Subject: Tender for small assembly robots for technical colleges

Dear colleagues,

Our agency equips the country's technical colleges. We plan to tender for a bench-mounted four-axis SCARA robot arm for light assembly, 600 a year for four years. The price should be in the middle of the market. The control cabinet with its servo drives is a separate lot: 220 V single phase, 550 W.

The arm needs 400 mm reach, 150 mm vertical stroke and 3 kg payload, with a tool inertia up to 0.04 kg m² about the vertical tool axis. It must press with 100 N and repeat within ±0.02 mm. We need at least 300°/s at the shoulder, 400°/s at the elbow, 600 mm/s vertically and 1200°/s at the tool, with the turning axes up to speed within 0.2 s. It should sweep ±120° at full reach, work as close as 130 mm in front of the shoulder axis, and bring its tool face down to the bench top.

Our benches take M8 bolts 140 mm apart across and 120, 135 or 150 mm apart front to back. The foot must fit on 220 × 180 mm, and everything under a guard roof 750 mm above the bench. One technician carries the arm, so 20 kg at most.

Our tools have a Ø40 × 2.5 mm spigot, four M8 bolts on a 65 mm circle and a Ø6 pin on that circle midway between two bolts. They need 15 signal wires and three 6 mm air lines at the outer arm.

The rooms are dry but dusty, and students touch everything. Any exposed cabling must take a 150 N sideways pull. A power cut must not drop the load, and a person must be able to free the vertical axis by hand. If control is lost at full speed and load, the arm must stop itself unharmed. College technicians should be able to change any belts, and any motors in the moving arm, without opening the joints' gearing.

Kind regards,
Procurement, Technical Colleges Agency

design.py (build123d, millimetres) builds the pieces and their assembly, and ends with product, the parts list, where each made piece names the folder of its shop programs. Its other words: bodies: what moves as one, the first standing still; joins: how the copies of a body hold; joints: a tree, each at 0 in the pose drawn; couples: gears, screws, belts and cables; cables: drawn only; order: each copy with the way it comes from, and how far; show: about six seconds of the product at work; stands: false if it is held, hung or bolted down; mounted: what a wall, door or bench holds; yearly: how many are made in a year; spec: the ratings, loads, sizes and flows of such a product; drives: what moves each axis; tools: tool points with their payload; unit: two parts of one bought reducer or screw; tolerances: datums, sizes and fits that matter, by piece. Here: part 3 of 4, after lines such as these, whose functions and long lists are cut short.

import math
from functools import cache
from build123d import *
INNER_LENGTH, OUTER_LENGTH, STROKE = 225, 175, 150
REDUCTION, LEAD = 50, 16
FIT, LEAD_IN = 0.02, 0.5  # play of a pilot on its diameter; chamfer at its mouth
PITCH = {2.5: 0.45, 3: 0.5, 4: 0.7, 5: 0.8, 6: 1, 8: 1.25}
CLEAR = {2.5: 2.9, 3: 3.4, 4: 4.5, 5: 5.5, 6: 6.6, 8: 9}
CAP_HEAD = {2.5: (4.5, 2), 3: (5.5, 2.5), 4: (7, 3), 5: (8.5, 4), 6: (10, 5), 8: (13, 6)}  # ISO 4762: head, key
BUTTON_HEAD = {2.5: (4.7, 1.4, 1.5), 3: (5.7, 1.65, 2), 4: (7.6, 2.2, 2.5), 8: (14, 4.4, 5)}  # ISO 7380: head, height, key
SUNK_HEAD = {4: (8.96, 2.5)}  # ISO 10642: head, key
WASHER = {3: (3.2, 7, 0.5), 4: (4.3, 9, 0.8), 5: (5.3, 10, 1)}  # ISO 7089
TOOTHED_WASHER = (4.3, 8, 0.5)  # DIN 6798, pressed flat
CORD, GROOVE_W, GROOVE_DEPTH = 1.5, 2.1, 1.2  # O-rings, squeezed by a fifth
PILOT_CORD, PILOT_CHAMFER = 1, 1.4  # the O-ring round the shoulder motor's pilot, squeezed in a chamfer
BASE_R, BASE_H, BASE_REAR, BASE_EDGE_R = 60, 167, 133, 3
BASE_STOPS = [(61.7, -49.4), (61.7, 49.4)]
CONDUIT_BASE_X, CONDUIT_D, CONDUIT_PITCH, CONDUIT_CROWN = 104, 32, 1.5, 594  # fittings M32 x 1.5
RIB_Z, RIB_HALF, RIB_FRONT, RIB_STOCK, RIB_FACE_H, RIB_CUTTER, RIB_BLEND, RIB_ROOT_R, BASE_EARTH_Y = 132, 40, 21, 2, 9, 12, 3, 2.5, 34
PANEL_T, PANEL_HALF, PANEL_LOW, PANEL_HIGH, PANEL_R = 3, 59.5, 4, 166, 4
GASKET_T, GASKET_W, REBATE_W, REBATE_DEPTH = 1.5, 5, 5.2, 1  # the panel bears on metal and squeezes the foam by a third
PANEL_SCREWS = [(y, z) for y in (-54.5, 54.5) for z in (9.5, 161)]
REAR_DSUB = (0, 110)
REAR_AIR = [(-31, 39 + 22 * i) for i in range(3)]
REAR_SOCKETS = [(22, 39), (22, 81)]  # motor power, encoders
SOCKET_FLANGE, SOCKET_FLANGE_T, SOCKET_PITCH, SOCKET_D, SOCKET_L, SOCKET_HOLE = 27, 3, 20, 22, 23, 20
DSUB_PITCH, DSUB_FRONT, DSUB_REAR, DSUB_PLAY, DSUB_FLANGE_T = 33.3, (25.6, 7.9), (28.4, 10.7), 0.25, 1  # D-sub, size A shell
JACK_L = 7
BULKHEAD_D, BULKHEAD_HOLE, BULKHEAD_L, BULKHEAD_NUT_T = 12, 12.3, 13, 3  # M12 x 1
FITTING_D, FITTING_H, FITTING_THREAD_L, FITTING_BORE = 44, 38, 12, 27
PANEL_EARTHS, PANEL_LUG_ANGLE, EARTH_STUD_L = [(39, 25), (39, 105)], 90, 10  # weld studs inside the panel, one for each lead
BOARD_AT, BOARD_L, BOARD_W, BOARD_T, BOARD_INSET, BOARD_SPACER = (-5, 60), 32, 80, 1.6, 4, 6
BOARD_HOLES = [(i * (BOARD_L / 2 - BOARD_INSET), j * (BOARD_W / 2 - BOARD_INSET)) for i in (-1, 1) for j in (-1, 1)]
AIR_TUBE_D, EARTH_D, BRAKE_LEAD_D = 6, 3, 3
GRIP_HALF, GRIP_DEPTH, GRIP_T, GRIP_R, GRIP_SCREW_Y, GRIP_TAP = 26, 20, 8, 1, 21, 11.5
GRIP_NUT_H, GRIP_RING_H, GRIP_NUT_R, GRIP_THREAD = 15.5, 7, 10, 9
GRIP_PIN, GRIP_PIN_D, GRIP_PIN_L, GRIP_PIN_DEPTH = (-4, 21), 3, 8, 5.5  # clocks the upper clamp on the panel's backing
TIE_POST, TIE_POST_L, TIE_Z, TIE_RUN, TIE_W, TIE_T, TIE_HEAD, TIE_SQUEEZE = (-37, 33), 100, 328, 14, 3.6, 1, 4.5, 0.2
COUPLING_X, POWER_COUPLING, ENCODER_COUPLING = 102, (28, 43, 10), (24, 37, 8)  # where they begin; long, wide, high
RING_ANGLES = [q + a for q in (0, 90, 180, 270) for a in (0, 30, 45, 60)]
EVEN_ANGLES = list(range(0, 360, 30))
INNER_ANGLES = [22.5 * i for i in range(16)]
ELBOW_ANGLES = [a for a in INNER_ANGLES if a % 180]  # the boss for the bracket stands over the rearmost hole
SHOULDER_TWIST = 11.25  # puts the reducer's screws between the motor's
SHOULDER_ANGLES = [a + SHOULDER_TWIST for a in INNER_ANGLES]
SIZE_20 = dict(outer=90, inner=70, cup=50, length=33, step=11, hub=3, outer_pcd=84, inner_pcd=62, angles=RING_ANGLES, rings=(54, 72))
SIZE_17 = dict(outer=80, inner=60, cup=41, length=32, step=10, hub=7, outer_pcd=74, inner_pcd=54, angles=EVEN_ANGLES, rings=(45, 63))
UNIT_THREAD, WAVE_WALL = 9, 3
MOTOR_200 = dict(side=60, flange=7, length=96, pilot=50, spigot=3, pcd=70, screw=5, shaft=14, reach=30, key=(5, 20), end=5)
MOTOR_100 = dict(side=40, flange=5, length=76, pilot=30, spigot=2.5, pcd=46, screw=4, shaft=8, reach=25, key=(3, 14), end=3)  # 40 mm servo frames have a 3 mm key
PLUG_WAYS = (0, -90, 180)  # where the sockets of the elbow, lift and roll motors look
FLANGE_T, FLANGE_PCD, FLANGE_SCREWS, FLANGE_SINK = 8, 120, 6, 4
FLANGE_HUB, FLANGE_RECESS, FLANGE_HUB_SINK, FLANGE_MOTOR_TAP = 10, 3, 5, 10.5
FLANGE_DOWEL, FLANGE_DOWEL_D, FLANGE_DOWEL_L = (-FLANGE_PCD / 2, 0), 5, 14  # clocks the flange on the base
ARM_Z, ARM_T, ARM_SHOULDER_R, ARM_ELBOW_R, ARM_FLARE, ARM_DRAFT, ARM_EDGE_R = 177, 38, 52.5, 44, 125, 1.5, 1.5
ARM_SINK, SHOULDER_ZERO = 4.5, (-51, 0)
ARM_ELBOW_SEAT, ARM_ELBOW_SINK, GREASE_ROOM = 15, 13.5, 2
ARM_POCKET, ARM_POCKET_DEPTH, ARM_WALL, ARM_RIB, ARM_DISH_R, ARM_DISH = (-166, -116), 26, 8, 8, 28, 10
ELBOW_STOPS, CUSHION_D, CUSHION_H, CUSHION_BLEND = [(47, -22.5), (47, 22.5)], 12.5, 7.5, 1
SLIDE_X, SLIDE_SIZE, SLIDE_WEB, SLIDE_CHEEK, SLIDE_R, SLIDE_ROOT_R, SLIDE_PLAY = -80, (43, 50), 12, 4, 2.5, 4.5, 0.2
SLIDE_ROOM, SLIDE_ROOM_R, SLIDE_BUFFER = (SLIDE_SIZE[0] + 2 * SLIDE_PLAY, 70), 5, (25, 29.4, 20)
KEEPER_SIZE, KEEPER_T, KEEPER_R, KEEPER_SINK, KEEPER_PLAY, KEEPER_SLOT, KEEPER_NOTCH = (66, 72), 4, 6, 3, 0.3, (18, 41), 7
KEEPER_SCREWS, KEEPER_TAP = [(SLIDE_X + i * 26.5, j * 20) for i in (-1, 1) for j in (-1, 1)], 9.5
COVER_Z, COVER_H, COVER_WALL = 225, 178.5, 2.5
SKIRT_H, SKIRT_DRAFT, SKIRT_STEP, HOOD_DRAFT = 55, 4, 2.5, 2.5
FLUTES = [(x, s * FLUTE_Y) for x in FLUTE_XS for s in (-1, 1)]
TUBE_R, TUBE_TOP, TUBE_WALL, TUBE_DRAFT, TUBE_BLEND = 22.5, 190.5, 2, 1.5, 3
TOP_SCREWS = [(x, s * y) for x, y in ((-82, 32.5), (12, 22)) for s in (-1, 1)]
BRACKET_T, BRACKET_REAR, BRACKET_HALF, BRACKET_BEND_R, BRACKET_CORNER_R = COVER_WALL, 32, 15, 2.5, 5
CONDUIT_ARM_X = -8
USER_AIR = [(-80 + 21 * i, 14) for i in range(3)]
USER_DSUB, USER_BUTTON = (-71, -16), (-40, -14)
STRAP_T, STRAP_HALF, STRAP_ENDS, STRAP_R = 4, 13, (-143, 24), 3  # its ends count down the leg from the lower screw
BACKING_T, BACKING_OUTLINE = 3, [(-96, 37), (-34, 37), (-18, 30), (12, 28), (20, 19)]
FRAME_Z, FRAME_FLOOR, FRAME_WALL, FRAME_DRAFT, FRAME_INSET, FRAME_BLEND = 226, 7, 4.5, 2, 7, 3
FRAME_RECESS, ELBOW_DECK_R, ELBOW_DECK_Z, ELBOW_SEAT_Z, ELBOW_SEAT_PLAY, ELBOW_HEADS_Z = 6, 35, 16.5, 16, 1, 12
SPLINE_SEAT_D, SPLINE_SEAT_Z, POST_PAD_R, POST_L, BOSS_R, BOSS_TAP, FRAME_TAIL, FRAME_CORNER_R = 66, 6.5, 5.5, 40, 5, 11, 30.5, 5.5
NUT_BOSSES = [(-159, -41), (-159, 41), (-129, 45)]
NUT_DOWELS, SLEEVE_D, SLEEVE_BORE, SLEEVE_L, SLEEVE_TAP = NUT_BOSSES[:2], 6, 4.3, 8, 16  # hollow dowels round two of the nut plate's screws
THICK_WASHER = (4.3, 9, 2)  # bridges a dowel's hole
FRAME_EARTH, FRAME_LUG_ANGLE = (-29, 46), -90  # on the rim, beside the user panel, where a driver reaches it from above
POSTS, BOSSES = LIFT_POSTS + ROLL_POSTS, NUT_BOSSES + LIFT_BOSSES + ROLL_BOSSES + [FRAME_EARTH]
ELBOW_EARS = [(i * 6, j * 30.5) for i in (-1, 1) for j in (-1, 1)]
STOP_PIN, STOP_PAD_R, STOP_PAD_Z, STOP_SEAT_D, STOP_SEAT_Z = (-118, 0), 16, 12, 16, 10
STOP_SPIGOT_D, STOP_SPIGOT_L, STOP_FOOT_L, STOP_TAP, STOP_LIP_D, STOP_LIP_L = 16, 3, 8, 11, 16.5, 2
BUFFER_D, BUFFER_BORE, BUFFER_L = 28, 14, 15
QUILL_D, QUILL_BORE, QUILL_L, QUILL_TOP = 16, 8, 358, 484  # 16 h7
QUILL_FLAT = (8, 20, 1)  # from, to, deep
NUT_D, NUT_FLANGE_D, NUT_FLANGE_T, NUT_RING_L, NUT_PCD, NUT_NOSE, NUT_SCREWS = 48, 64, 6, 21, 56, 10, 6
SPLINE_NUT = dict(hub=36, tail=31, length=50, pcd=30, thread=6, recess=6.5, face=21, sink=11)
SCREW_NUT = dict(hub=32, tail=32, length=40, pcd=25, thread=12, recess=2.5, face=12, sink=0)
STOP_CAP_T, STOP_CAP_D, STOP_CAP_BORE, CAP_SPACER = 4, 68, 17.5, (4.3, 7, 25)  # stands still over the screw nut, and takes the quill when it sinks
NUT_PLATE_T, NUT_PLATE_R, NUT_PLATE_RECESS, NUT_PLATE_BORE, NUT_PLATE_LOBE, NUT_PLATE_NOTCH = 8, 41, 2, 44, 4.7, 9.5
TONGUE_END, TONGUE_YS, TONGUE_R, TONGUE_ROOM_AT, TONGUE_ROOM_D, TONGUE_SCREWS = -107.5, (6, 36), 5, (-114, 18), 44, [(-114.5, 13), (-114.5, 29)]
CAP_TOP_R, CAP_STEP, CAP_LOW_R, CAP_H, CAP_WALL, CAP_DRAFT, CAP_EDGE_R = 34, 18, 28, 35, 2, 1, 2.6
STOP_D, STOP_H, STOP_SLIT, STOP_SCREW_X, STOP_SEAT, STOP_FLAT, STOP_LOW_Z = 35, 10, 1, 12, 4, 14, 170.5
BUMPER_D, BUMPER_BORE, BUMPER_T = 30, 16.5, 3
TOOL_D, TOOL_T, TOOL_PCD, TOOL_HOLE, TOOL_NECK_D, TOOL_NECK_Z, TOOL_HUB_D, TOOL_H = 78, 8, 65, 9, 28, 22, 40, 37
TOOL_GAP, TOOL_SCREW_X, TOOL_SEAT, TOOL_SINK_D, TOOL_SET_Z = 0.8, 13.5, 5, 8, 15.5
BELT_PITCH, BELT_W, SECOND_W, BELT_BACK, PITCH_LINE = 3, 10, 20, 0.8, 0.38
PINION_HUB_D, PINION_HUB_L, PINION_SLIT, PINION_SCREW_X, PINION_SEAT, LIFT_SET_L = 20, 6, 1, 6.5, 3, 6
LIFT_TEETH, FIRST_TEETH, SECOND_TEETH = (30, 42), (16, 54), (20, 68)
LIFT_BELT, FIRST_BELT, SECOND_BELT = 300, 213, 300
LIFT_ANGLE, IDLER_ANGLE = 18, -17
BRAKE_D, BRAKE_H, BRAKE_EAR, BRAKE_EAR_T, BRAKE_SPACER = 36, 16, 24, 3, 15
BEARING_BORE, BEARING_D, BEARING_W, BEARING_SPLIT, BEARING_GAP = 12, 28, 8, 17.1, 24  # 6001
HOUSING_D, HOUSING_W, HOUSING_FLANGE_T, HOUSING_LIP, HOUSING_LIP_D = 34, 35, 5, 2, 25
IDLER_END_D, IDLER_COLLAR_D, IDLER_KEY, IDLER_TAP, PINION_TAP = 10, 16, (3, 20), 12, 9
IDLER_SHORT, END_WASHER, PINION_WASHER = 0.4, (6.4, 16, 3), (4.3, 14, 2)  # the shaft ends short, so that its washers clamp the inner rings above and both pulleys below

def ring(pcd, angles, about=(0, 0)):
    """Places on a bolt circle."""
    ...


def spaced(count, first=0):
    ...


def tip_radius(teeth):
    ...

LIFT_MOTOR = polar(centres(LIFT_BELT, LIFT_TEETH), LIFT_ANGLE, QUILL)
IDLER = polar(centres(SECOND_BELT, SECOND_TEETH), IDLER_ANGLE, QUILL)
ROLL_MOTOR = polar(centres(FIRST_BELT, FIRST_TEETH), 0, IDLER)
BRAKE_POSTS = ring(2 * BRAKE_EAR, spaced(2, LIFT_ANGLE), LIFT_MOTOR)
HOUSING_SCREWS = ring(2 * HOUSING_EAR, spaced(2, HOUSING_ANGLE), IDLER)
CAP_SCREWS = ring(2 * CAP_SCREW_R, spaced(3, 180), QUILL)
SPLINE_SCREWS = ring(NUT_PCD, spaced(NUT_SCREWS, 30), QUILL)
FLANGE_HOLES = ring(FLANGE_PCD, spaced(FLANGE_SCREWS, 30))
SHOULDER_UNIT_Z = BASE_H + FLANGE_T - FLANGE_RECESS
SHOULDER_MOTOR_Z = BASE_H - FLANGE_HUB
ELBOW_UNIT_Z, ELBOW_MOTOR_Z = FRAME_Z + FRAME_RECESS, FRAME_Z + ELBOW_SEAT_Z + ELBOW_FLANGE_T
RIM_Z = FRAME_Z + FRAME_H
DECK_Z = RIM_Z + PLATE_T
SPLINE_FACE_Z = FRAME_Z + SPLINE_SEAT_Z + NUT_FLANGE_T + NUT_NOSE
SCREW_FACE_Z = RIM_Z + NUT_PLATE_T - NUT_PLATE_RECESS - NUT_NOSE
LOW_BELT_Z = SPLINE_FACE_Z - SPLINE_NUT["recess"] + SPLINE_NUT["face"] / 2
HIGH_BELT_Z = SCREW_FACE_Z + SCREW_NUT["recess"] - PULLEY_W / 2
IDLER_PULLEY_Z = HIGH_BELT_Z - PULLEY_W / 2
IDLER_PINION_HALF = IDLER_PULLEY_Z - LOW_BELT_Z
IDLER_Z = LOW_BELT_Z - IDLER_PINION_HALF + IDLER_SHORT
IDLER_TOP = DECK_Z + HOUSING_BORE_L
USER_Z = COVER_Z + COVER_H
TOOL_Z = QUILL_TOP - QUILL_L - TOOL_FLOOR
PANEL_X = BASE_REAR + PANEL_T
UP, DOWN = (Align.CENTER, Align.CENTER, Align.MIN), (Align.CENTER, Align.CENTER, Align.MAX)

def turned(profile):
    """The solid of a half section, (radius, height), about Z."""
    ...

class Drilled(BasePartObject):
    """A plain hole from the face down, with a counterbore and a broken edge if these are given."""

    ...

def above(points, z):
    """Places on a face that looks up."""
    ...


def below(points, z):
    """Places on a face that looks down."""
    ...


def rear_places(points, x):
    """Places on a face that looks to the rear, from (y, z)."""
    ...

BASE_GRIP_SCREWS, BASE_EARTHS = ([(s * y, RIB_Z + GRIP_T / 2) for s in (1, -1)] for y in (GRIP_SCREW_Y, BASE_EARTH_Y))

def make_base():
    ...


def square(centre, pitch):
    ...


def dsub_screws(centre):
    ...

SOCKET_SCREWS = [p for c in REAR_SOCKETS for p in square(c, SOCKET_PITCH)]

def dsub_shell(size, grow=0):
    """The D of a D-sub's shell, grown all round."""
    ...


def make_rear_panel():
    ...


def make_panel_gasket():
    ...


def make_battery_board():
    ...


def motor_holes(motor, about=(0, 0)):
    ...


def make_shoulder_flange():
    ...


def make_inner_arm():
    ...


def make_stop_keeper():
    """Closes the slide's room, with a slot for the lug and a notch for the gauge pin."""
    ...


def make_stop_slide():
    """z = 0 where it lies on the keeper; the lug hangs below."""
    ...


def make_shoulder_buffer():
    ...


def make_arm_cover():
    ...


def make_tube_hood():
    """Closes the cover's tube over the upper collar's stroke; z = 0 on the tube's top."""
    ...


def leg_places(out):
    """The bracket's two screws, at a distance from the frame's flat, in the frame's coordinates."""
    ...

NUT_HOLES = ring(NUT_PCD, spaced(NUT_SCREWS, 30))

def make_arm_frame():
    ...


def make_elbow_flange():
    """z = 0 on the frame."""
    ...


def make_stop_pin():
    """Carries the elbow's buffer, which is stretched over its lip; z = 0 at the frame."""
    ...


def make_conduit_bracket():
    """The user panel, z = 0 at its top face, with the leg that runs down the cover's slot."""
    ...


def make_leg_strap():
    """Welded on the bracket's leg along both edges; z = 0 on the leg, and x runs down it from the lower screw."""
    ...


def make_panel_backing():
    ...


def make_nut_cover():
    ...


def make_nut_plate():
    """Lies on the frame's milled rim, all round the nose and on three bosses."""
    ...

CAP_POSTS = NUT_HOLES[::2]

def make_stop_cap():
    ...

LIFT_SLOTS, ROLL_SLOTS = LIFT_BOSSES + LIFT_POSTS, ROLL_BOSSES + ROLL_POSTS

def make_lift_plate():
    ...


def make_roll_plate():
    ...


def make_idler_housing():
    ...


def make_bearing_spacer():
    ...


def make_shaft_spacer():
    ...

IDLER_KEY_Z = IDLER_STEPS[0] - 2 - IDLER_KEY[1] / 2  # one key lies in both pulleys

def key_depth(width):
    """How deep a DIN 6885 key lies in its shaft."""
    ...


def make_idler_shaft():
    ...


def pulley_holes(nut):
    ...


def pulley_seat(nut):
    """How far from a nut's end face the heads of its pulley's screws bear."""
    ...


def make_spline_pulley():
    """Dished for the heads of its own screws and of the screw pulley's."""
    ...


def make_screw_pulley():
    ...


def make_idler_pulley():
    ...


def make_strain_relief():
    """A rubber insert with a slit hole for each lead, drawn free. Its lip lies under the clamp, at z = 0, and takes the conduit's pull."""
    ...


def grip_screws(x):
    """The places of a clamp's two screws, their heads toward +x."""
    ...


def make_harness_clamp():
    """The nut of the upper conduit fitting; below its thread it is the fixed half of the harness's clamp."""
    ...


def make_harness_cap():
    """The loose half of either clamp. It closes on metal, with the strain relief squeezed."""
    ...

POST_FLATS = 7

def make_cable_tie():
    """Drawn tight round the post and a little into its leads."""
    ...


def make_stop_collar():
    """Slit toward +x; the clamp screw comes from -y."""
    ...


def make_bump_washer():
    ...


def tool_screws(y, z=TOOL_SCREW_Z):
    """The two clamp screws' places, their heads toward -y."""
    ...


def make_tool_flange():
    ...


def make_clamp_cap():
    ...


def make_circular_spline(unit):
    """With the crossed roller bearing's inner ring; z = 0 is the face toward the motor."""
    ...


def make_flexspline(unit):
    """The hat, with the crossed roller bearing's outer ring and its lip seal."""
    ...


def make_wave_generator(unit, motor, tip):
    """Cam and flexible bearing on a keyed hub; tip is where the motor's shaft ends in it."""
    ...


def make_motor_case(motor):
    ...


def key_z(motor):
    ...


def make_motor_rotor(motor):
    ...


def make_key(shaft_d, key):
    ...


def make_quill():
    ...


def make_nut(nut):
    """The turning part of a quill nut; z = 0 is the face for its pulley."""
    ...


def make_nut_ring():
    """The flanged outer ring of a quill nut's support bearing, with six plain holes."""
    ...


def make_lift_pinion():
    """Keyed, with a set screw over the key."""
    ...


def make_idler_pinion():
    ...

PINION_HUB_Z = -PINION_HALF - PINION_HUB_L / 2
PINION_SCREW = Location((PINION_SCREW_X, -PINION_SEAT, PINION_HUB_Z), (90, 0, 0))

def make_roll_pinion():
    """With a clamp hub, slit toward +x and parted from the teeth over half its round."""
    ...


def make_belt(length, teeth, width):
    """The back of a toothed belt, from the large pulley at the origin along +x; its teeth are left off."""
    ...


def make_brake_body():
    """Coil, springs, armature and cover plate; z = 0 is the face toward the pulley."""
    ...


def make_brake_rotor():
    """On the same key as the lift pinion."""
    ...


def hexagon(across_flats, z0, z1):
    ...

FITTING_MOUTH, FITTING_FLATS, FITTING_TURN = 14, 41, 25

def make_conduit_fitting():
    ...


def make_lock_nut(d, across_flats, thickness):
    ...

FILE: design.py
def make_hex_nut(d, across_flats, thickness):
    with BuildPart() as nut:
        add(hexagon(across_flats, 0, thickness))
        Hole(d / 2)
    return nut.part


def make_air_fitting():
    r = BULKHEAD_D / 2
    with BuildPart() as fitting:
        add(hexagon(15, 0, 3.5))
        add(turned([(0, -BULKHEAD_L), (r, -BULKHEAD_L), (r, 4.5), (r - 1, 6.5), (r - 1.8, 6.5), (r - 1.8, 9), (r - 0.3, 9), (r - 0.3, 10.5), (r - 1, 11), (0, 11)]))
        Hole(AIR_TUBE_D / 2 + 0.1)
    return fitting.part


def make_brake_button():
    r = BULKHEAD_D / 2
    with BuildPart() as button:
        add(hexagon(17, 0, 2.5))
        add(turned([(0, -BULKHEAD_L), (r, -BULKHEAD_L), (r, 0), (r + 1.5, 0), (r + 1.5, 4), (r, 5), (r - 1, 5), (r - 1, 6.5), (r - 3, 7.3), (0, 7.5)]))
    return button.part


DSUB_BACK, DSUB_HEADER = 10, (18, 6, 5)  # the lead's flat plug goes into the header


def make_dsub():
    with BuildPart() as dsub:
        with BuildSketch():
            RectangleRounded(39.1, 12.5, 1.5)
            with Locations(dsub_screws((0, 0))):
                Circle(3.2 / 2, mode=Mode.SUBTRACT)
        extrude(amount=DSUB_FLANGE_T)
        extrude(dsub_shell(DSUB_FRONT), 6)
        extrude(dsub_shell(DSUB_REAR), -DSUB_BACK)
        with Locations([(2.74 * (i - (n - 1) / 2), y, 6) for n, y in ((8, -1.42), (7, 1.42)) for i in range(n)]):
            Drilled(1.2, 4)
        with Locations((0, 0, -DSUB_BACK)):
            Box(*DSUB_HEADER, align=UP, mode=Mode.SUBTRACT)
    return dsub.part


def make_jack_screw():
    with BuildPart() as screw:
        add(hexagon(5, 0, 5))
        Cylinder(3 / 2, JACK_L, align=DOWN)
        with Locations((0, 0, 5)):
            Drilled(2.5, 4)
    return screw.part


SOCKET_BACK, SOCKET_CUP = 14, 11


def socket_shell(cup):
    r = SOCKET_D / 2
    with BuildPart() as shell:
        with BuildSketch():
            RectangleRounded(SOCKET_FLANGE, SOCKET_FLANGE, 3)
            with Locations(square((0, 0), SOCKET_PITCH)):
                Circle(CLEAR[2.5] / 2, mode=Mode.SUBTRACT)
        extrude(amount=SOCKET_FLANGE_T)
        add(turned([(0, -SOCKET_BACK), (SOCKET_HOLE / 2 - 0.25, -SOCKET_BACK), (SOCKET_HOLE / 2 - 0.25, 0), (r, 0), (r, SOCKET_L - 1),
                    (r - 1, SOCKET_L), (r - 2, SOCKET_L), (r - 2, SOCKET_L - cup), (0, SOCKET_L - cup)]))
    return shell.part


def make_power_socket():
    """An inlet: 19 pins in a deep cup with one key, so that the cabinet's live plug has the sleeves. The earth pin in the middle leads."""
    with BuildPart() as socket:
        add(socket_shell(SOCKET_CUP))
        with Locations(above(ring(13.5, spaced(12, 15)) + ring(7, spaced(6)), SOCKET_L - SOCKET_CUP)):
            Cylinder(0.5, 6, align=UP)
        with Locations((0, 0, SOCKET_L - SOCKET_CUP)):
            Cylinder(0.75, 8, align=UP)
        with Locations((0, SOCKET_D / 2 - 2, SOCKET_L - SOCKET_CUP)):
            Box(2, 2, SOCKET_CUP - 1, align=UP)
    return socket.part


def make_encoder_socket():
    """26 sleeves in a full insert with two keyways: the motor plug can't enter it."""
    with BuildPart() as socket:
        add(socket_shell(1))
        with Locations(above(ring(13.5, spaced(16)) + ring(7.5, spaced(9)) + [(0, 0)], SOCKET_L - 1)):
            Drilled(1, 6)
        with Locations((0, 0, SOCKET_L)):
            with PolarLocations(SOCKET_D / 2 - 2, 2, 210, 240):
                Box(2, 2, 8, align=DOWN, mode=Mode.SUBTRACT)
    return socket.part


def make_coupling(size):
    """A wire-to-wire plug in its receptacle, with the latch on top; it runs from the origin along -x."""
    length, width, height = size
    with BuildPart() as coupling:
        Box(length, width - 2, height - 2, align=(Align.MAX, Align.CENTER, Align.CENTER))
        Box(0.65 * length, width, height, align=(Align.MAX, Align.CENTER, Align.CENTER))
        with Locations((-0.65 * length, 0, 0)):
            Box(length / 2, 5, height / 2 + 2.5, align=UP)
    return coupling.part


EARTH_LUG_L, LUG_T, LUG_RISE, LUG_BARREL = 14, 0.8, 2.5, 4


def make_earth_lug():
    with BuildPart() as lug:
        Cylinder(4, LUG_T, align=UP)
        with BuildSketch(Plane.XZ):
            Polygon((0, 0), (5, 0), (7, LUG_RISE), (EARTH_LUG_L, LUG_RISE), (EARTH_LUG_L, LUG_RISE + LUG_BARREL), (7, LUG_RISE + LUG_BARREL),
                    (7, LUG_RISE + 1), (4.7, LUG_T), (0, LUG_T), align=None)
        extrude(amount=LUG_BARREL / 2, both=True)
        Hole(4.3 / 2)
    return lug.part


STUD_FLANGE = (9, 1)


def make_weld_stud():
    with BuildPart() as stud:
        Cylinder(STUD_FLANGE[0] / 2, STUD_FLANGE[1], align=UP)
        Cylinder(4 / 2, STUD_FLANGE[1] + EARTH_STUD_L, align=UP)
    return stud.part


def make_weld_standoff():
    with BuildPart() as standoff:
        Cylinder(6 / 2, BOARD_SPACER, align=UP)
        with Locations((0, 0, BOARD_SPACER)):
            Drilled(3, BOARD_SPACER - 1)
    return standoff.part


def make_stop_cushion():
    """A cap that is pushed over the head of an M6 screw."""
    r, head = CUSHION_D / 2, CAP_HEAD[6][0] / 2 - 0.1
    with BuildPart() as cushion:
        with BuildSketch(Plane.XZ) as half:
            Polygon((0, 6), (head, 6), (head, 0), (r + CUSHION_BLEND, 0), (r, CUSHION_BLEND), (r, CUSHION_H), (0, CUSHION_H), align=None)
            fillet(half.vertices().sort_by_distance((r, CUSHION_H))[0], CUSHION_BLEND)
        revolve(axis=Axis.Z)
    return cushion.part


# ================================================================ bought: standard parts
def shank(d, length):
    return [(d / 2, 0), (d / 2, 0.12 * d - length), (0.38 * d, -length), (0, -length)]


def socket_screw(profile, key, depth):
    top = profile[0][1]
    with BuildPart() as screw:
        add(turned(profile))
        add(hexagon(key, top - depth, top), mode=Mode.SUBTRACT)
    return screw.part


@cache
def make_cap_screw(d, length):
    head, key = CAP_HEAD[d]
    return socket_screw([(0, d), (0.45 * head, d), (head / 2, 0.9 * d), (head / 2, 0), *shank(d, length)], key, 0.55 * d)


@cache
def make_button_screw(d, length):
    head, high, key = BUTTON_HEAD[d]
    return socket_screw([(0, high), (0.22 * head, high), (0.36 * head, 0.72 * high), (0.46 * head, 0.4 * high),
                         (head / 2, 0.15 * high), (head / 2, 0), *shank(d, length)], key, 0.6 * high)


def make_sunk_screw(d, length):
    head, key = SUNK_HEAD[d]
    return socket_screw([(0, 0), (head / 2, 0), (d / 2, (d - head) / 2), *shank(d, length)[1:]], key, 0.45 * d)


def make_set_screw(d, length):
    return socket_screw([(0, 0), *shank(d, length)], d / 2, 0.4 * length)


def make_ring(bore, outside, thickness):
    """A washer, or a ring of a ball bearing."""
    with BuildPart() as body:
        Cylinder(outside / 2, thickness, align=UP)
        Hole(bore / 2)
    return body.part


def make_dowel(d, length):
    return turned([(0, 0), (d / 2 - LEAD_IN, 0), (d / 2, LEAD_IN), (d / 2, length - LEAD_IN), (d / 2 - LEAD_IN, length), (0, length)])


def make_o_ring(bore, cord=CORD):
    with BuildPart() as seal:
        Torus((bore + cord) / 2, cord / 2)
    return seal.part


def make_spacer(d, across_flats, length, stud):
    """A hexagon spacer, tapped from the top, with a stud below."""
    with BuildPart() as spacer:
        add(hexagon(across_flats, 0, length))
        Cylinder(d / 2, stud, align=DOWN)
        with Locations((0, 0, length)):
            Drilled(d, 2.5 * d)
    return spacer.part


def each(piece, places, frame=Location()):
    return [frame * place * piece for place in places]


FLIP = Rot(180, 0, 0)
ON_ARM, ON_ELBOW, ON_QUILL = Pos(0, 0, ARM_Z), Pos(-INNER_LENGTH, 0, 0), Pos(-INNER_LENGTH - OUTER_LENGTH, 0, 0)
ARM_TOP, SEAL = ARM_Z + ARM_T, GROOVE_DEPTH / 2
SHOULDER_TIP = SHOULDER_MOTOR_Z + MOTOR_200["reach"] - SHOULDER_UNIT_Z
ELBOW_TIP = ELBOW_UNIT_Z - ELBOW_MOTOR_Z + MOTOR_100["reach"]
SHOULDER_UNIT, SHOULDER_MOTOR = Pos(0, 0, SHOULDER_UNIT_Z), Pos(0, 0, SHOULDER_MOTOR_Z)
ELBOW_UNIT, ELBOW_MOTOR = ON_ELBOW * Pos(0, 0, ELBOW_UNIT_Z) * FLIP, ON_ELBOW * Pos(0, 0, ELBOW_MOTOR_Z) * Rot(0, 0, PLUG_WAYS[0]) * FLIP
LIFT_DRIVE, ROLL_DRIVE = (ON_ELBOW * Pos(*p, DECK_Z) * Rot(0, 0, a) * FLIP for p, a in zip((LIFT_MOTOR, ROLL_MOTOR), PLUG_WAYS[1:]))
LIFT_PINION, ROLL_PINION = (ON_ELBOW * Pos(*p, HIGH_BELT_Z) * Rot(0, 0, a) for p, a in zip((LIFT_MOTOR, ROLL_MOTOR), PLUG_WAYS[1:]))
IDLER_PINION, IDLER_AXIS = ON_ELBOW * Pos(*IDLER, LOW_BELT_Z), ON_ELBOW * Pos(*IDLER)
BRAKE_Z = RIM_Z - BRAKE_SPACER
SPLINE_FACE, SCREW_FACE = ON_QUILL * Pos(0, 0, SPLINE_FACE_Z), ON_QUILL * Pos(0, 0, SCREW_FACE_Z) * FLIP
LOW_COLLAR, TOP_COLLAR = ON_QUILL * Pos(0, 0, STOP_LOW_Z) * Rot(0, 0, -45) * Rot(0, 180, 0) * Pos(0, 0, -STOP_H), ON_QUILL * Pos(0, 0, QUILL_TOP - STOP_H) * Rot(0, 0, 180)
TOOL = ON_QUILL * Pos(0, 0, TOOL_Z)
REAR = Location(Plane((PANEL_X, 0, 0), (0, 1, 0), (1, 0, 0)))
USER = ON_ELBOW * Pos(0, 0, USER_Z)
USER_T = BRACKET_T + BACKING_T
BOARD = REAR * Pos(*BOARD_AT, -PANEL_T - BOARD_SPACER) * Rot(0, 180, 0)
PANEL_STUDS = [REAR * Pos(*at, -PANEL_T) * Rot(0, 180, 0) for at in PANEL_EARTHS]
BASE_LUGS = [place * Rot(0, 0, -90) for place in rear_places(BASE_EARTHS, CONDUIT_BASE_X)]
PANEL_LUGS = [place * Pos(0, 0, STUD_FLANGE[1]) * Rot(0, 0, PANEL_LUG_ANGLE) for place in PANEL_STUDS]

FRAME_LUG = ON_ELBOW * Pos(*FRAME_EARTH, RIM_Z) * Rot(0, 0, FRAME_LUG_ANGLE)
EARTH_LUGS = [*BASE_LUGS, FRAME_LUG, *PANEL_LUGS]
EARTH_HEADS = [place * Pos(0, 0, LUG_T + TOOTHED_WASHER[2]) for place in EARTH_LUGS]
BASE_GRIP, ARM_GRIP = Pos(CONDUIT_BASE_X, 0, RIB_Z), USER * Pos(CONDUIT_ARM_X, 0, -USER_T - GRIP_NUT_H)
SLIDE, KEEPER_Z = ON_ARM * Pos(SLIDE_X, 0), ARM_Z + KEEPER_SINK - KEEPER_T
RING_TOP = SCREW_FACE_Z + NUT_NOSE + NUT_FLANGE_T
STOP_CAP_Z = RING_TOP + CAP_SPACER[2]
M4_WASHER_T = WASHER[4][2]
KEY_TOP = MOTOR_100["shaft"] / 2 + MOTOR_100["key"][0] - key_depth(MOTOR_100["key"][0])


if __name__ == "__main__":
    cap, button, washer = make_cap_screw, make_button_screw, {d: make_ring(*size) for d, size in WASHER.items()}
    fitting, air, dsub, jack, lug = make_conduit_fitting(), make_air_fitting(), make_dsub(), make_jack_screw(), make_earth_lug()
    small_case, small_rotor, small_key = make_motor_case(MOTOR_100), make_motor_rotor(MOTOR_100), make_key(MOTOR_100["shaft"], MOTOR_100["key"])
    air_nut = make_lock_nut(BULKHEAD_D, 14, BULKHEAD_NUT_T)
    nut_ring, harness_cap = make_nut_ring(), make_harness_cap()
    collar, bumper, relief = make_stop_collar(), make_bump_washer(), make_strain_relief()
    bearings = above([(0, 0)], DECK_Z) + above([(0, 0)], DECK_Z + BEARING_W + BEARING_GAP)
    plate_posts = LIFT_SLOTS + ROLL_SLOTS
    assembly = Compound(children=[
        Pos(0, 0, 0) * make_base(),  # Base-1
        *each(cap(8, 16), above(BASE_STOPS, BASE_H)),  # Shoulder stop
        Pos(CONDUIT_BASE_X, 0, BASE_H) * Rot(0, 0, FITTING_TURN) * fitting,  # Conduit fitting-1
        BASE_GRIP * Rot(0, 0, 180) * relief,  # Strain relief-1
        BASE_GRIP * harness_cap,  # Harness cap-1
        *each(cap(4, 30), grip_screws(GRIP_DEPTH), BASE_GRIP),  # Harness screw
        *each(make_weld_standoff(), above(BOARD_HOLES, -BOARD_SPACER), BOARD),  # Board spacer
        BOARD * make_battery_board(),  # Battery board-1
        *each(button(3, 6), above(BOARD_HOLES, BOARD_T), BOARD),  # Board screw
        *each(make_weld_stud(), PANEL_STUDS),  # Earth stud
        *each(lug, EARTH_LUGS),  # Earth lug
        *each(make_ring(*TOOTHED_WASHER), [place * Pos(0, 0, LUG_T) for place in EARTH_LUGS]),  # Earth washer
        *each(cap(4, 10), EARTH_HEADS[:3]),  # Earth screw
        *each(make_hex_nut(4, 7, 3.2), EARTH_HEADS[3:]),  # Earth nut
        Pos(COUPLING_X, *REAR_SOCKETS[0]) * make_coupling(POWER_COUPLING),  # Power coupling-1
        Pos(COUPLING_X, *REAR_SOCKETS[1]) * make_coupling(ENCODER_COUPLING),  # Encoder coupling-1
        REAR * Pos(0, 0, -PANEL_T - REBATE_DEPTH) * make_panel_gasket(),  # Panel gasket-1
        REAR * Pos(0, 0, -PANEL_T) * make_rear_panel(),  # Rear panel-1
        *each(cap(3, 10), above(PANEL_SCREWS, 0), REAR),  # Panel screw
        REAR * Pos(*REAR_SOCKETS[0]) * make_power_socket(),  # Power socket-1
        REAR * Pos(*REAR_SOCKETS[1]) * make_encoder_socket(),  # Encoder socket-1
        *each(button(2.5, 6), above(SOCKET_SCREWS, SOCKET_FLANGE_T), REAR),  # Socket screw
        REAR * Pos(*REAR_DSUB) * dsub,  # User socket-1
        *each(jack, above(dsub_screws(REAR_DSUB), DSUB_FLANGE_T), REAR),  # Jack screw
        *each(air, above(REAR_AIR, 0), REAR),  # Air fitting
        *each(air_nut, above(REAR_AIR, -PANEL_T), REAR),  # Bulkhead nut
        Pos(0, 0, BASE_H) * make_shoulder_flange(),  # Shoulder flange-1
        Pos(*FLANGE_DOWEL, BASE_H - FLANGE_DOWEL_L / 2) * make_dowel(FLANGE_DOWEL_D, FLANGE_DOWEL_L),  # Flange dowel-1
        *each(cap(4, 12), above(FLANGE_HOLES, BASE_H + FLANGE_T - FLANGE_SINK)),  # Flange screw
        SHOULDER_UNIT * Rot(0, 0, SHOULDER_TWIST) * make_circular_spline(SIZE_20),  # Shoulder circular spline-1
        SHOULDER_UNIT * make_flexspline(SIZE_20),  # Shoulder flexspline-1
        SHOULDER_UNIT * make_wave_generator(SIZE_20, MOTOR_200, SHOULDER_TIP),  # Shoulder wave generator-1
        SHOULDER_UNIT * Pos(0, 0, SEAL) * make_o_ring(SIZE_20["rings"][0]),  # Flange seal-1
        SHOULDER_UNIT * Pos(0, 0, SIZE_20["length"] - SEAL) * make_o_ring(SIZE_20["rings"][1]),  # Shoulder seal-1
        *each(cap(3, 16), below(ring(SIZE_20["inner_pcd"], SHOULDER_ANGLES), SHOULDER_MOTOR_Z + FLANGE_HUB_SINK)),  # Shoulder unit screw
        SHOULDER_MOTOR * make_motor_case(MOTOR_200),  # Shoulder motor-1
        SHOULDER_MOTOR * make_motor_rotor(MOTOR_200),  # Shoulder rotor-1
        SHOULDER_MOTOR * Pos(0, 0, 0.4 * PILOT_CORD) * make_o_ring(MOTOR_200["pilot"], PILOT_CORD),  # Motor seal-1
        SHOULDER_MOTOR * Pos(0, 0, key_z(MOTOR_200)) * make_key(MOTOR_200["shaft"], MOTOR_200["key"]),  # Shoulder key-1
        *each(cap(5, 16), below(motor_holes(MOTOR_200), -MOTOR_200["flange"]), SHOULDER_MOTOR),  # Shoulder motor screw
        SHOULDER_UNIT * Pos(0, 0, SHOULDER_TIP + WAVE_WALL) * washer[5],  # Shoulder cam washer-1
        SHOULDER_UNIT * Pos(0, 0, SHOULDER_TIP + WAVE_WALL + WASHER[5][2]) * cap(5, 12),  # Shoulder cam screw-1
        ON_ARM * make_inner_arm(),  # Inner arm-1
        *each(cap(3, 12), above(ring(SIZE_20["outer_pcd"], RING_ANGLES), ARM_TOP - ARM_SINK)),  # Arm screw
        SLIDE * Pos(0, 0, KEEPER_SINK) * make_stop_slide(),  # Stop slide-1
        *each(make_shoulder_buffer(), above([(0, s * (SLIDE_ROOM[1] + SLIDE_WEB) / 4) for s in (-1, 1)], ARM_POCKET_DEPTH), SLIDE),  # Shoulder buffer
        Pos(0, 0, KEEPER_Z) * make_stop_keeper(),  # Stop keeper-1
        *each(make_sunk_screw(4, 12), below(KEEPER_SCREWS, KEEPER_Z)),  # Keeper screw
        *each(cap(6, 12), above(ELBOW_STOPS, ARM_TOP), ON_ELBOW),  # Elbow stop
        *each(make_stop_cushion(), above(ELBOW_STOPS, ARM_TOP), ON_ELBOW),  # Stop cushion
        *each(cap(3, 16), below(ring(SIZE_17["outer_pcd"], EVEN_ANGLES), ARM_Z + ARM_ELBOW_SINK), ON_ELBOW),  # Elbow ring screw
        ELBOW_UNIT * make_circular_spline(SIZE_17),  # Elbow circular spline-1
        ELBOW_UNIT * make_flexspline(SIZE_17),  # Elbow flexspline-1
        ELBOW_MOTOR * Pos(0, 0, ELBOW_MOTOR_Z - ELBOW_UNIT_Z) * make_wave_generator(SIZE_17, MOTOR_100, ELBOW_TIP),  # Elbow wave generator-1
        ELBOW_UNIT * Pos(0, 0, SEAL) * make_o_ring(SIZE_17["rings"][0]),  # Frame seal-1
        ELBOW_UNIT * Pos(0, 0, SIZE_17["length"] - SEAL) * make_o_ring(SIZE_17["rings"][1]),  # Elbow seal-1
        *each(cap(3, 12), above(ring(SIZE_17["inner_pcd"], ELBOW_ANGLES), FRAME_Z + ELBOW_HEADS_Z), ON_ELBOW),  # Elbow unit screw
        ON_ELBOW * Pos(0, 0, FRAME_Z + ELBOW_SEAT_Z) * make_elbow_flange(),  # Elbow flange-1
        *each(cap(4, 14), above(ELBOW_EARS, ELBOW_MOTOR_Z), ON_ELBOW),  # Elbow flange screw
        ELBOW_MOTOR * small_case,  # Elbow motor-1
        ELBOW_MOTOR * small_rotor,  # Elbow rotor-1
        ELBOW_MOTOR * Pos(0, 0, key_z(MOTOR_100)) * small_key,  # Elbow key-1
        *each(cap(4, 12), below(motor_holes(MOTOR_100), -MOTOR_100["flange"]), ELBOW_MOTOR),  # Elbow motor screw
        ELBOW_UNIT * Pos(0, 0, ELBOW_TIP + WAVE_WALL) * washer[3],  # Elbow cam washer-1
        ELBOW_UNIT * Pos(0, 0, ELBOW_TIP + WAVE_WALL + WASHER[3][2]) * cap(3, 10),  # Elbow cam screw-1
        ON_ELBOW * Pos(0, 0, FRAME_Z) * make_arm_frame(),  # Arm frame-1
        ON_ELBOW * Pos(*STOP_PIN, FRAME_Z) * make_stop_pin(),  # Stop pin-1
        ON_ELBOW * Pos(*STOP_PIN, FRAME_Z + STOP_SEAT_Z) * button(8, 16),  # Stop pin screw-1
        ON_ELBOW * Pos(*STOP_PIN, FRAME_Z - STOP_FOOT_L - BUFFER_L) * make_ring(BUFFER_BORE, BUFFER_D, BUFFER_L),  # Stop buffer-1
        *each(make_spacer(4, POST_FLATS, POST_L, 8), above(POSTS, RIM_Z - POST_L), ON_ELBOW),  # Post
        ON_ELBOW * Pos(*TIE_POST, RIM_Z - POST_L) * make_spacer(4, POST_FLATS, TIE_POST_L, 8),  # Tie post-1
        ON_ELBOW * Pos(*TIE_POST, TIE_Z) * make_cable_tie(),  # Cable tie-1
        SPLINE_FACE * nut_ring,  # Spline nut ring-1
        SPLINE_FACE * make_nut(SPLINE_NUT),  # Spline nut-1
        *each(button(4, 12), above(SPLINE_SCREWS, SPLINE_FACE_Z - NUT_NOSE), ON_ELBOW),  # Spline ring screw
        SPLINE_FACE * make_spline_pulley(),  # Spline pulley-1
        *each(cap(4, 8), above(pulley_holes(SPLINE_NUT), pulley_seat(SPLINE_NUT)), SPLINE_FACE),  # Spline pulley screw
        ON_QUILL * Pos(0, 0, RIM_Z) * make_nut_plate(),  # Nut plate-1
        *each(make_ring(SLEEVE_BORE, SLEEVE_D, SLEEVE_L), above(NUT_DOWELS, RIM_Z - SLEEVE_L / 2), ON_ELBOW),  # Nut plate dowel
        *each(make_ring(*THICK_WASHER), above(NUT_BOSSES, RIM_Z + NUT_PLATE_T), ON_ELBOW),  # Nut plate washer
        *each(cap(4, 25), above(NUT_BOSSES, RIM_Z + NUT_PLATE_T + THICK_WASHER[2]), ON_ELBOW),  # Nut plate screw
        *each(washer[4], above(TONGUE_SCREWS, RIM_Z + NUT_PLATE_T), ON_ELBOW),  # Tongue washer
        *each(cap(4, 10), above(TONGUE_SCREWS, RIM_Z + NUT_PLATE_T + M4_WASHER_T), ON_ELBOW),  # Tongue screw
        SCREW_FACE * nut_ring,  # Screw nut ring-1
        SCREW_FACE * make_nut(SCREW_NUT),  # Screw nut-1
        *each(cap(4, 12), above(NUT_HOLES[1::2], RING_TOP), ON_QUILL),  # Screw ring screw
        *each(make_ring(*CAP_SPACER), above(CAP_POSTS, RING_TOP), ON_QUILL),  # Cap spacer
        ON_QUILL * Pos(0, 0, STOP_CAP_Z) * make_stop_cap(),  # Stop cap-1
        *each(cap(4, 40), above(CAP_POSTS, STOP_CAP_Z + STOP_CAP_T), ON_QUILL),  # Stop cap screw
        SCREW_FACE * make_screw_pulley(),  # Screw pulley-1
        *each(cap(4, 16), above(pulley_holes(SCREW_NUT), pulley_seat(SCREW_NUT)), SCREW_FACE),  # Screw pulley screw
        ON_QUILL * Pos(0, 0, QUILL_TOP - QUILL_L) * make_quill(),  # Quill-1
        *each(collar, [LOW_COLLAR, TOP_COLLAR]),  # Stop collar
        *[place * Pos(STOP_SCREW_X, -STOP_SEAT, STOP_H / 2) * Rot(90, 0, 0) * cap(4, 12) for place in (LOW_COLLAR, TOP_COLLAR)],  # Collar screw
        *each(bumper, [Pos(0, 0, STOP_LOW_Z + STOP_H), Pos(0, 0, QUILL_TOP - STOP_H - BUMPER_T)], ON_QUILL),  # Bump washer
        TOOL * make_tool_flange(),  # Tool flange-1
        TOOL * Pos(0, 0, TOOL_NECK_Z) * make_clamp_cap(),  # Clamp cap-1
        *each(cap(4, 12), tool_screws(-TOOL_SEAT), TOOL),  # Clamp screw
        TOOL * Pos(0, QUILL_FLAT[2] - QUILL_D / 2 - 6, TOOL_SET_Z) * Rot(90, 0, 0) * make_set_screw(5, 6),  # Tool set screw-1
        ON_ELBOW * Pos(0, 0, RIM_Z) * make_lift_plate(),  # Lift plate-1
        ON_ELBOW * Pos(0, 0, RIM_Z) * make_roll_plate(),  # Roll plate-1
        *each(washer[4], above(plate_posts, DECK_Z), ON_ELBOW),  # Plate washer
        *each(cap(4, 12), above(plate_posts, DECK_Z + M4_WASHER_T), ON_ELBOW),  # Plate screw
        *each(small_case, [LIFT_DRIVE, ROLL_DRIVE]),  # Quill motor
        *each(small_rotor, [LIFT_DRIVE, ROLL_DRIVE]),  # Quill rotor
        *each(cap(4, 10), above(motor_holes(MOTOR_100, LIFT_MOTOR) + motor_holes(MOTOR_100, ROLL_MOTOR), DECK_Z + MOTOR_100["flange"]), ON_ELBOW),  # Quill motor screw
        LIFT_DRIVE * Pos(0, 0, key_z(MOTOR_100)) * small_key,  # Lift key-1
        LIFT_PINION * make_lift_pinion(),  # Lift pinion-1
        LIFT_PINION * Pos(KEY_TOP + LIFT_SET_L, 0, 0) * Rot(0, 90, 0) * make_set_screw(3, LIFT_SET_L),  # Lift set screw-1
        *each(make_spacer(3, 5, BRAKE_SPACER, 4), below(BRAKE_POSTS, RIM_Z), ON_ELBOW),  # Brake spacer
        ON_ELBOW * Pos(*LIFT_MOTOR, BRAKE_Z) * Rot(0, 0, LIFT_ANGLE) * make_brake_body(),  # Brake-1
        LIFT_PINION * Pos(0, 0, BRAKE_Z - HIGH_BELT_Z) * make_brake_rotor(),  # Brake rotor-1
        *each(cap(3, 8), below(BRAKE_POSTS, BRAKE_Z - BRAKE_EAR_T), ON_ELBOW),  # Brake screw
        ROLL_PINION * make_roll_pinion(),  # Roll pinion-1
        ROLL_PINION * PINION_SCREW * cap(2.5, 8),  # Pinion clamp screw-1
        IDLER_AXIS * Pos(0, 0, DECK_Z) * make_idler_housing(),  # Idler housing-1
        *each(washer[4], above(HOUSING_SCREWS, DECK_Z + HOUSING_FLANGE_T), ON_ELBOW),  # Housing washer
        *each(cap(4, 10), above(HOUSING_SCREWS, DECK_Z + HOUSING_FLANGE_T + M4_WASHER_T), ON_ELBOW),  # Housing screw
        *each(make_ring(BEARING_SPLIT + 0.04, BEARING_D, BEARING_W), bearings, IDLER_AXIS),  # Bearing outer ring
        *each(make_ring(BEARING_BORE, BEARING_SPLIT, BEARING_W), bearings, IDLER_AXIS),  # Bearing inner ring
        IDLER_AXIS * Pos(0, 0, DECK_Z + BEARING_W) * make_bearing_spacer(),  # Bearing spacer-1
        IDLER_AXIS * Pos(0, 0, DECK_Z + BEARING_W) * make_shaft_spacer(),  # Shaft spacer-1
        IDLER_AXIS * Pos(0, 0, IDLER_Z) * make_idler_shaft(),  # Idler shaft-1
        IDLER_AXIS * Pos(0, 0, IDLER_Z + IDLER_KEY_Z) * make_key(IDLER_END_D, IDLER_KEY),  # Idler key-1
        IDLER_AXIS * Pos(0, 0, IDLER_PULLEY_Z) * make_idler_pulley(),  # Idler pulley-1
        IDLER_PINION * make_idler_pinion(),  # Idler pinion-1
        IDLER_PINION * Pos(0, 0, -IDLER_PINION_HALF) * FLIP * make_ring(*PINION_WASHER),  # Pinion washer-1
        IDLER_PINION * Pos(0, 0, -IDLER_PINION_HALF - PINION_WASHER[2]) * FLIP * cap(4, 10),  # Pinion screw-1
        IDLER_AXIS * Pos(0, 0, IDLER_TOP) * make_ring(*END_WASHER),  # Idler washer-1
        IDLER_AXIS * Pos(0, 0, IDLER_TOP + END_WASHER[2]) * cap(6, 12),  # Idler screw-1
        ON_QUILL * Pos(0, 0, HIGH_BELT_Z) * Rot(0, 0, LIFT_ANGLE) * make_belt(LIFT_BELT, LIFT_TEETH, BELT_W),  # Lift belt-1
        IDLER_AXIS * Pos(0, 0, HIGH_BELT_Z) * make_belt(FIRST_BELT, FIRST_TEETH, BELT_W),  # First roll belt-1
        ON_QUILL * Pos(0, 0, LOW_BELT_Z) * Rot(0, 0, IDLER_ANGLE) * make_belt(SECOND_BELT, SECOND_TEETH, SECOND_W),  # Second roll belt-1
        USER * make_conduit_bracket(),  # Conduit bracket-1
        ON_ELBOW * Pos(0, 0, FRAME_Z) * leg_places(BRACKET_T)[0] * make_leg_strap(),  # Leg strap-1
        *each(button(4, 16), leg_places(BRACKET_T + STRAP_T), ON_ELBOW * Pos(0, 0, FRAME_Z)),  # Bracket screw
        USER * Pos(0, 0, -USER_T) * make_panel_backing(),  # Panel backing-1
        USER * Pos(CONDUIT_ARM_X, 0) * Rot(0, 0, FITTING_TURN) * fitting,  # Conduit fitting-2
        ARM_GRIP * make_harness_clamp(),  # Harness clamp-1
        ARM_GRIP * Pos(*GRIP_PIN, GRIP_NUT_H - GRIP_PIN_DEPTH) * make_dowel(GRIP_PIN_D, GRIP_PIN_L),  # Clamp dowel-1
        ARM_GRIP * relief,  # Strain relief-2
        ARM_GRIP * harness_cap,  # Harness cap-2
        *each(cap(4, 30), grip_screws(GRIP_DEPTH), ARM_GRIP),  # Harness screw
        *each(air, above(USER_AIR, 0), USER),  # Air fitting
        USER * Pos(*USER_BUTTON) * make_brake_button(),  # Brake button-1
        *each(air_nut, above(USER_AIR + [USER_BUTTON], -USER_T), USER),  # Bulkhead nut
        USER * Pos(*USER_DSUB) * dsub,  # User socket-2
        *each(jack, above(dsub_screws(USER_DSUB), DSUB_FLANGE_T), USER),  # Jack screw
        ON_ELBOW * Pos(0, 0, COVER_Z) * make_arm_cover(),  # Arm cover-1
        ON_QUILL * Pos(0, 0, COVER_Z + TUBE_TOP) * make_tube_hood(),  # Tube hood-1
        *each(button(3, 10), above(FLUTES, COVER_Z + SKIRT_H), ON_ELBOW),  # Cover screw
        *each(button(2.5, 6), above(TOP_SCREWS, 0), USER),  # Top screw
        ON_QUILL * Pos(0, 0, FRAME_Z) * Rot(0, 0, 180) * make_nut_cover(),  # Nut cover-1
        *each(button(3, 6), below(CAP_SCREWS, FRAME_Z - CAP_WALL), ON_ELBOW),  # Nut cover screw
    ])


# ================================================================ product
PAINT, BLACK, DARK, BRIGHT = "#b4b8c3 paint", "black plastic", "blackened steel", "zinc steel"


def made(name, material, finish, **more):
    return {name: {"folder": name.lower().replace(" ", "_"), "material": material, "finish": finish, **more}}


def bought(name, what, finish=None, material=None, grams=None, **more):
    facts = {"bought": what, "finish": finish, "material": material, "grams": grams, **more}
    return {name: {key: value for key, value in facts.items() if value is not None}}


def thread(d, a, b, male=False, pitch=None):
    return {"male": male, "d": d, "pitch": pitch or PITCH[d], "from": list(a), "to": list(b)}


def tapped(d, points, z0, z1):
    return [thread(d, (*p, z0), (*p, z1)) for p in points]


def strain_wave(joint, unit, size, grams):
    what, top = f"strain wave reducer, hat type size {size}, {REDUCTION}:1, with crossed roller bearing and lip seal", unit["length"]
    return {**bought(f"{joint} circular spline", what, "steel", "alloy steel 42CrMo4", grams[0],
                     threads=tapped(3, ring(unit["inner_pcd"], INNER_ANGLES), 0, UNIT_THREAD)),
            **bought(f"{joint} flexspline", what, "blackened steel", "alloy steel 42CrMo4", grams[1],
                     threads=tapped(3, ring(unit["outer_pcd"], unit["angles"]), top, top - UNIT_THREAD)),
            **bought(f"{joint} wave generator", what, "steel", "bearing steel 100Cr6", grams[2])}


def servo(joint, motor, rating, grams):
    what = f"AC servo motor 220 V {rating}, 3000 rpm rated and 6000 at most, keyed shaft with oil seal, 17-bit absolute encoder"
    end = tapped(motor["end"], [(0, 0)], motor["reach"], motor["reach"] - 2.5 * motor["end"])
    return {**bought(f"{joint} motor", what, "#2b2c2e paint", "aluminium 6061-T6", grams[0]),
            **bought(f"{joint} rotor", what, "steel", "steel C45", grams[1], threads=end)}


def spacer(name, d, length, stud, grams):
    ends = [thread(d, (0, 0, 0), (0, 0, -stud), True), thread(d, (0, 0, length), (0, 0, length - 2.5 * d))]
    return bought(name, f"hexagon spacer M{d} x {length}, male-female", "zinc steel", "free-cutting steel 11SMnPb30", grams, threads=ends)


def standard(what, *names, finish=None):
    return {name: bought(name, what, finish)[name] for name in names}


QUILL_SET = f"ball screw spline set {QUILL_D} x {LEAD}, hollow shaft {QUILL_L}, both nuts with support bearings"
BRAKE_SET = "spring-applied holding brake 24 V 6 W, 0.32 N m"
BULKHEAD_THREAD = [thread(BULKHEAD_D, (0, 0, 0), (0, 0, -BULKHEAD_L), True, 1)]

PIECES = {
    **made("Base", "aluminium A356", PAINT),
    **made("Rear panel", "steel DC01", "#e4e1d8 paint"),
    **made("Panel gasket", "foam", "black rubber"),
    **made("Battery board", "FR4", "green"),
    **made("Shoulder flange", "steel C45", DARK),
    **made("Inner arm", "aluminium A356", PAINT),
    **made("Arm frame", "aluminium A356", "aluminium"),
    **made("Arm cover", "ABS", "#b4b8c3 plastic"),
    **made("Tube hood", "ABS", "#b4b8c3 plastic"),
    **made("Nut cover", "ABS", "#93938d plastic"),
    **made("Conduit bracket", "mild steel S235", "#2e2c27 paint"),
    **made("Leg strap", "mild steel S235", "#2e2c27 paint"),
    **made("Panel backing", "steel DC01", "zinc steel"),
    **made("Nut plate", "aluminium 6061-T6", "aluminium"),
    **made("Lift plate", "mild steel S235", "zinc steel"),
    **made("Roll plate", "mild steel S235", "zinc steel"),
    **made("Idler housing", "aluminium 6061-T6", "aluminium"),
    **made("Bearing spacer", "aluminium 6061-T6", "aluminium"),
    **made("Shaft spacer", "aluminium 6061-T6", "aluminium"),
    **made("Idler shaft", "steel C45", "steel"),
    **made("Idler pulley", "aluminium 6061-T6", "aluminium"),
    **made("Spline pulley", "aluminium 6061-T6", "aluminium"),
    **made("Screw pulley", "aluminium 6061-T6", "aluminium"),
    **made("Stop collar", "steel C45", "nickel"),
    **made("Bump washer", "rubber NBR", "black rubber"),
    **made("Tool flange", "steel C45", "nickel"),
    **made("Clamp cap", "steel C45", "nickel"),

    **made("Stop pin", "steel C45", DARK),
    **made("Stop cap", "mild steel S235", "zinc steel"),
    **made("Strain relief", "rubber NBR", "black rubber"),
    **made("Stop slide", "steel C45", DARK),
    **made("Stop keeper", "mild steel S235", "zinc steel"),
    **made("Elbow flange", "aluminium 6061-T6", "aluminium"),
    **made("Harness clamp", "aluminium 6061-T6", "aluminium"),
    **made("Harness cap", "aluminium 6061-T6", "aluminium"),
    **strain_wave("Shoulder", SIZE_20, 20, (340, 380, 90)),
    **strain_wave("Elbow", SIZE_17, 17, (230, 275, 55)),
    **servo("Shoulder", MOTOR_200, "200 W 0.64 N m", (720, 260)),
    **servo("Elbow", MOTOR_100, "100 W 0.32 N m", (370, 110)),
    **servo("Quill", MOTOR_100, "100 W 0.32 N m", (370, 110)),
    **bought("Quill", QUILL_SET, "steel", "hardened shaft steel", 420),
    **bought("Spline nut", QUILL_SET, "steel", "bearing steel 100Cr6", 240, threads=tapped(4, pulley_holes(SPLINE_NUT), 0, -SPLINE_NUT["thread"])),
    **bought("Screw nut", QUILL_SET, "steel", "bearing steel 100Cr6", 220, threads=tapped(4, pulley_holes(SCREW_NUT), 0, -SCREW_NUT["thread"])),
    **bought("Spline nut ring", QUILL_SET, "steel", "bearing steel 100Cr6", 160),
    **bought("Screw nut ring", QUILL_SET, "steel", "bearing steel 100Cr6", 160),
    **bought("Brake", BRAKE_SET, DARK, "mild steel S235", 100),
    **bought("Brake rotor", BRAKE_SET, "steel", "steel C45", 12),
    **bought("Lift pinion", f"flanged timing pulley S3M, {LIFT_TEETH[0]} teeth, bore 8 with keyway", "aluminium", "aluminium 7075-T6", 20,
             threads=[thread(3, (tip_radius(LIFT_TEETH[0]), 0, 0), (KEY_TOP + 0.2, 0, 0))]),
    **bought("Roll pinion", f"flanged timing pulley S3M, {FIRST_TEETH[0]} teeth, bore 8 with clamp hub", "aluminium", "aluminium 7075-T6", 8,
             threads=[thread(2.5, (PINION_SCREW_X, PINION_SLIT / 2, PINION_HUB_Z), (PINION_SCREW_X, 7, PINION_HUB_Z))]),
    **bought("Idler pinion", f"flanged timing pulley S3M, {SECOND_TEETH[0]} teeth, for a {SECOND_W} mm belt, bore {IDLER_END_D} with keyway", DARK, "steel C45", 29),
    **bought("Lift belt", f"timing belt S3M {LIFT_BELT} x {BELT_W}", "black rubber", "rubber CR", 6),
    **bought("First roll belt", f"timing belt S3M {FIRST_BELT} x {BELT_W}", "black rubber", "rubber CR", 4),
    **bought("Second roll belt", f"timing belt S3M {SECOND_BELT} x {SECOND_W}", "black rubber", "rubber CR", 12),
    **bought("Conduit fitting", f"swivel conduit fitting M32 x 1.5, clear bore {FITTING_BORE}", BLACK, "PA6", 36,
             threads=[thread(CONDUIT_D, (0, 0, 0), (0, 0, -FITTING_THREAD_L), True, CONDUIT_PITCH)]),
    **bought("Air fitting", "bulkhead push-in union for 6 mm tube, M12 x 1, 10 bar", "nickel", "brass C360", 17, threads=BULKHEAD_THREAD),
    **bought("Bulkhead nut", "panel nut M12 x 1", "nickel", "brass C360", 1.4, threads=[thread(BULKHEAD_D, (0, 0, 0), (0, 0, -BULKHEAD_NUT_T), False, 1)]),
    **bought("Brake button", "push button 12 mm, momentary, 24 V 2 A", BLACK, "PC", 8, threads=BULKHEAD_THREAD),
    **bought("Power socket", "square-flange circular power inlet, shell 20, 19 pins with leading earth, one key, 250 V 5 A", "#33342f paint", "zinc", 55),
    **bought("Encoder socket", "square-flange circular signal socket, shell 20, 26 sleeves, two keyways, 50 V 3 A", "#33342f paint", "zinc", 55),
    **bought("Power coupling", "latching wire-to-wire plug and receptacle, 20 poles, 4.2 mm pitch, keyed, shrouded, 600 V 6 A", "white plastic", "PA6", 14),
    **bought("Encoder coupling", "latching wire-to-wire plug and receptacle, 24 poles, 3 mm pitch, keyed, 50 V 3 A", BLACK, "PA6", 8),
    **bought("User socket", "D-sub socket, 15 poles, 30 V 1 A, with a keyed header behind", "white plastic", "PBT-GF30", 10),
    **bought("Jack screw", f"D-sub jack screw M3 x {JACK_L}", DARK, "free-cutting steel 11SMnPb30", 1, threads=[thread(3, (0, 0, 0), (0, 0, -JACK_L), True)]),
    **bought("Earth lug", "crimp ring terminal M4, 1.5 mm2", "tin", "copper", 1),
    **bought("Earth washer", "serrated lock washer DIN 6798 A 4.3", BRIGHT, "spring steel", 0.2),
    **bought("Earth stud", f"earthing weld stud M4 x {EARTH_STUD_L}, with a flange of {STUD_FLANGE[0]}", "copper", "mild steel S235", 1,
             threads=[thread(4, (0, 0, STUD_FLANGE[1] + EARTH_STUD_L), (0, 0, STUD_FLANGE[1]), True)]),
    **spacer("Post", 4, POST_L, 8, 13),
    **spacer("Tie post", 4, TIE_POST_L, 8, 33),
    **bought("Cable tie", f"cable tie 100 x {TIE_W}", BLACK, "PA6", 0.3),
    **spacer("Brake spacer", 3, BRAKE_SPACER, 4, 2),
    **bought("Board spacer", f"tapped weld stud ISO 13918 IT M3, 6 x {BOARD_SPACER}", "copper", "mild steel S235", 1, threads=tapped(3, [(0, 0)], BOARD_SPACER, 1)),
    **bought("Cap spacer", "spacer sleeve {} x {} x {}".format(*CAP_SPACER), BRIGHT, "free-cutting steel 11SMnPb30", 4.7),
    **bought("Shoulder key", "parallel key DIN 6885 A 5 x 5 x 20", "steel", "steel C45", 4),
    **bought("Elbow key", "parallel key DIN 6885 A 3 x 3 x 14", "steel", "steel C45", 1),
    **bought("Lift key", "parallel key DIN 6885 A 3 x 3 x 14", "steel", "steel C45", 1),
    **bought("Idler key", "parallel key DIN 6885 A 3 x 3 x 20", "steel", "steel C45", 1.4),
    **bought("Idler washer", "hardened shaft end washer {} x {} x {}".format(*END_WASHER), DARK, "steel C45", 4),
    **bought("Pinion washer", "hardened shaft end washer {} x {} x {}".format(*PINION_WASHER), DARK, "steel C45", 2),
    **bought("Nut plate washer", "thick hardened washer {} x {} x {}".format(*THICK_WASHER), DARK, "steel C45", 0.8),
    **standard("BEARING 6001", "Bearing outer ring", "Bearing inner ring"),
    **{name: {"bought": f"ORING {bore}x{CORD}", "material": "rubber NBR"}
       for name, bore in zip(("Flange seal", "Shoulder seal", "Frame seal", "Elbow seal"), SIZE_20["rings"] + SIZE_17["rings"])},
    **bought("Motor seal", f"ORING {MOTOR_200['pilot']}x{PILOT_CORD}", material="rubber NBR"),
    **bought("Flange dowel", f"hardened dowel pin ISO 8734 {FLANGE_DOWEL_D} m6 x {FLANGE_DOWEL_L}", "steel", "bearing steel 100Cr6", 2),
    **bought("Nut plate dowel", f"hollow dowel {SLEEVE_D} m6 x {SLEEVE_BORE} x {SLEEVE_L}", "steel", "steel C45", 1),
    **bought("Stop buffer", f"polyurethane buffer sleeve {BUFFER_D} x {BUFFER_BORE} x {BUFFER_L}, 95 Shore A", "black rubber", "TPU", 8),
    **bought("Shoulder buffer", "polyurethane bar spring {0} x {2}, cut to {1}, 95 Shore A".format(*SLIDE_BUFFER), "black rubber", "TPU", 17),
    **bought("Clamp dowel", f"hardened dowel pin ISO 8734 {GRIP_PIN_D} m6 x {GRIP_PIN_L}", "steel", "bearing steel 100Cr6", 0.4),
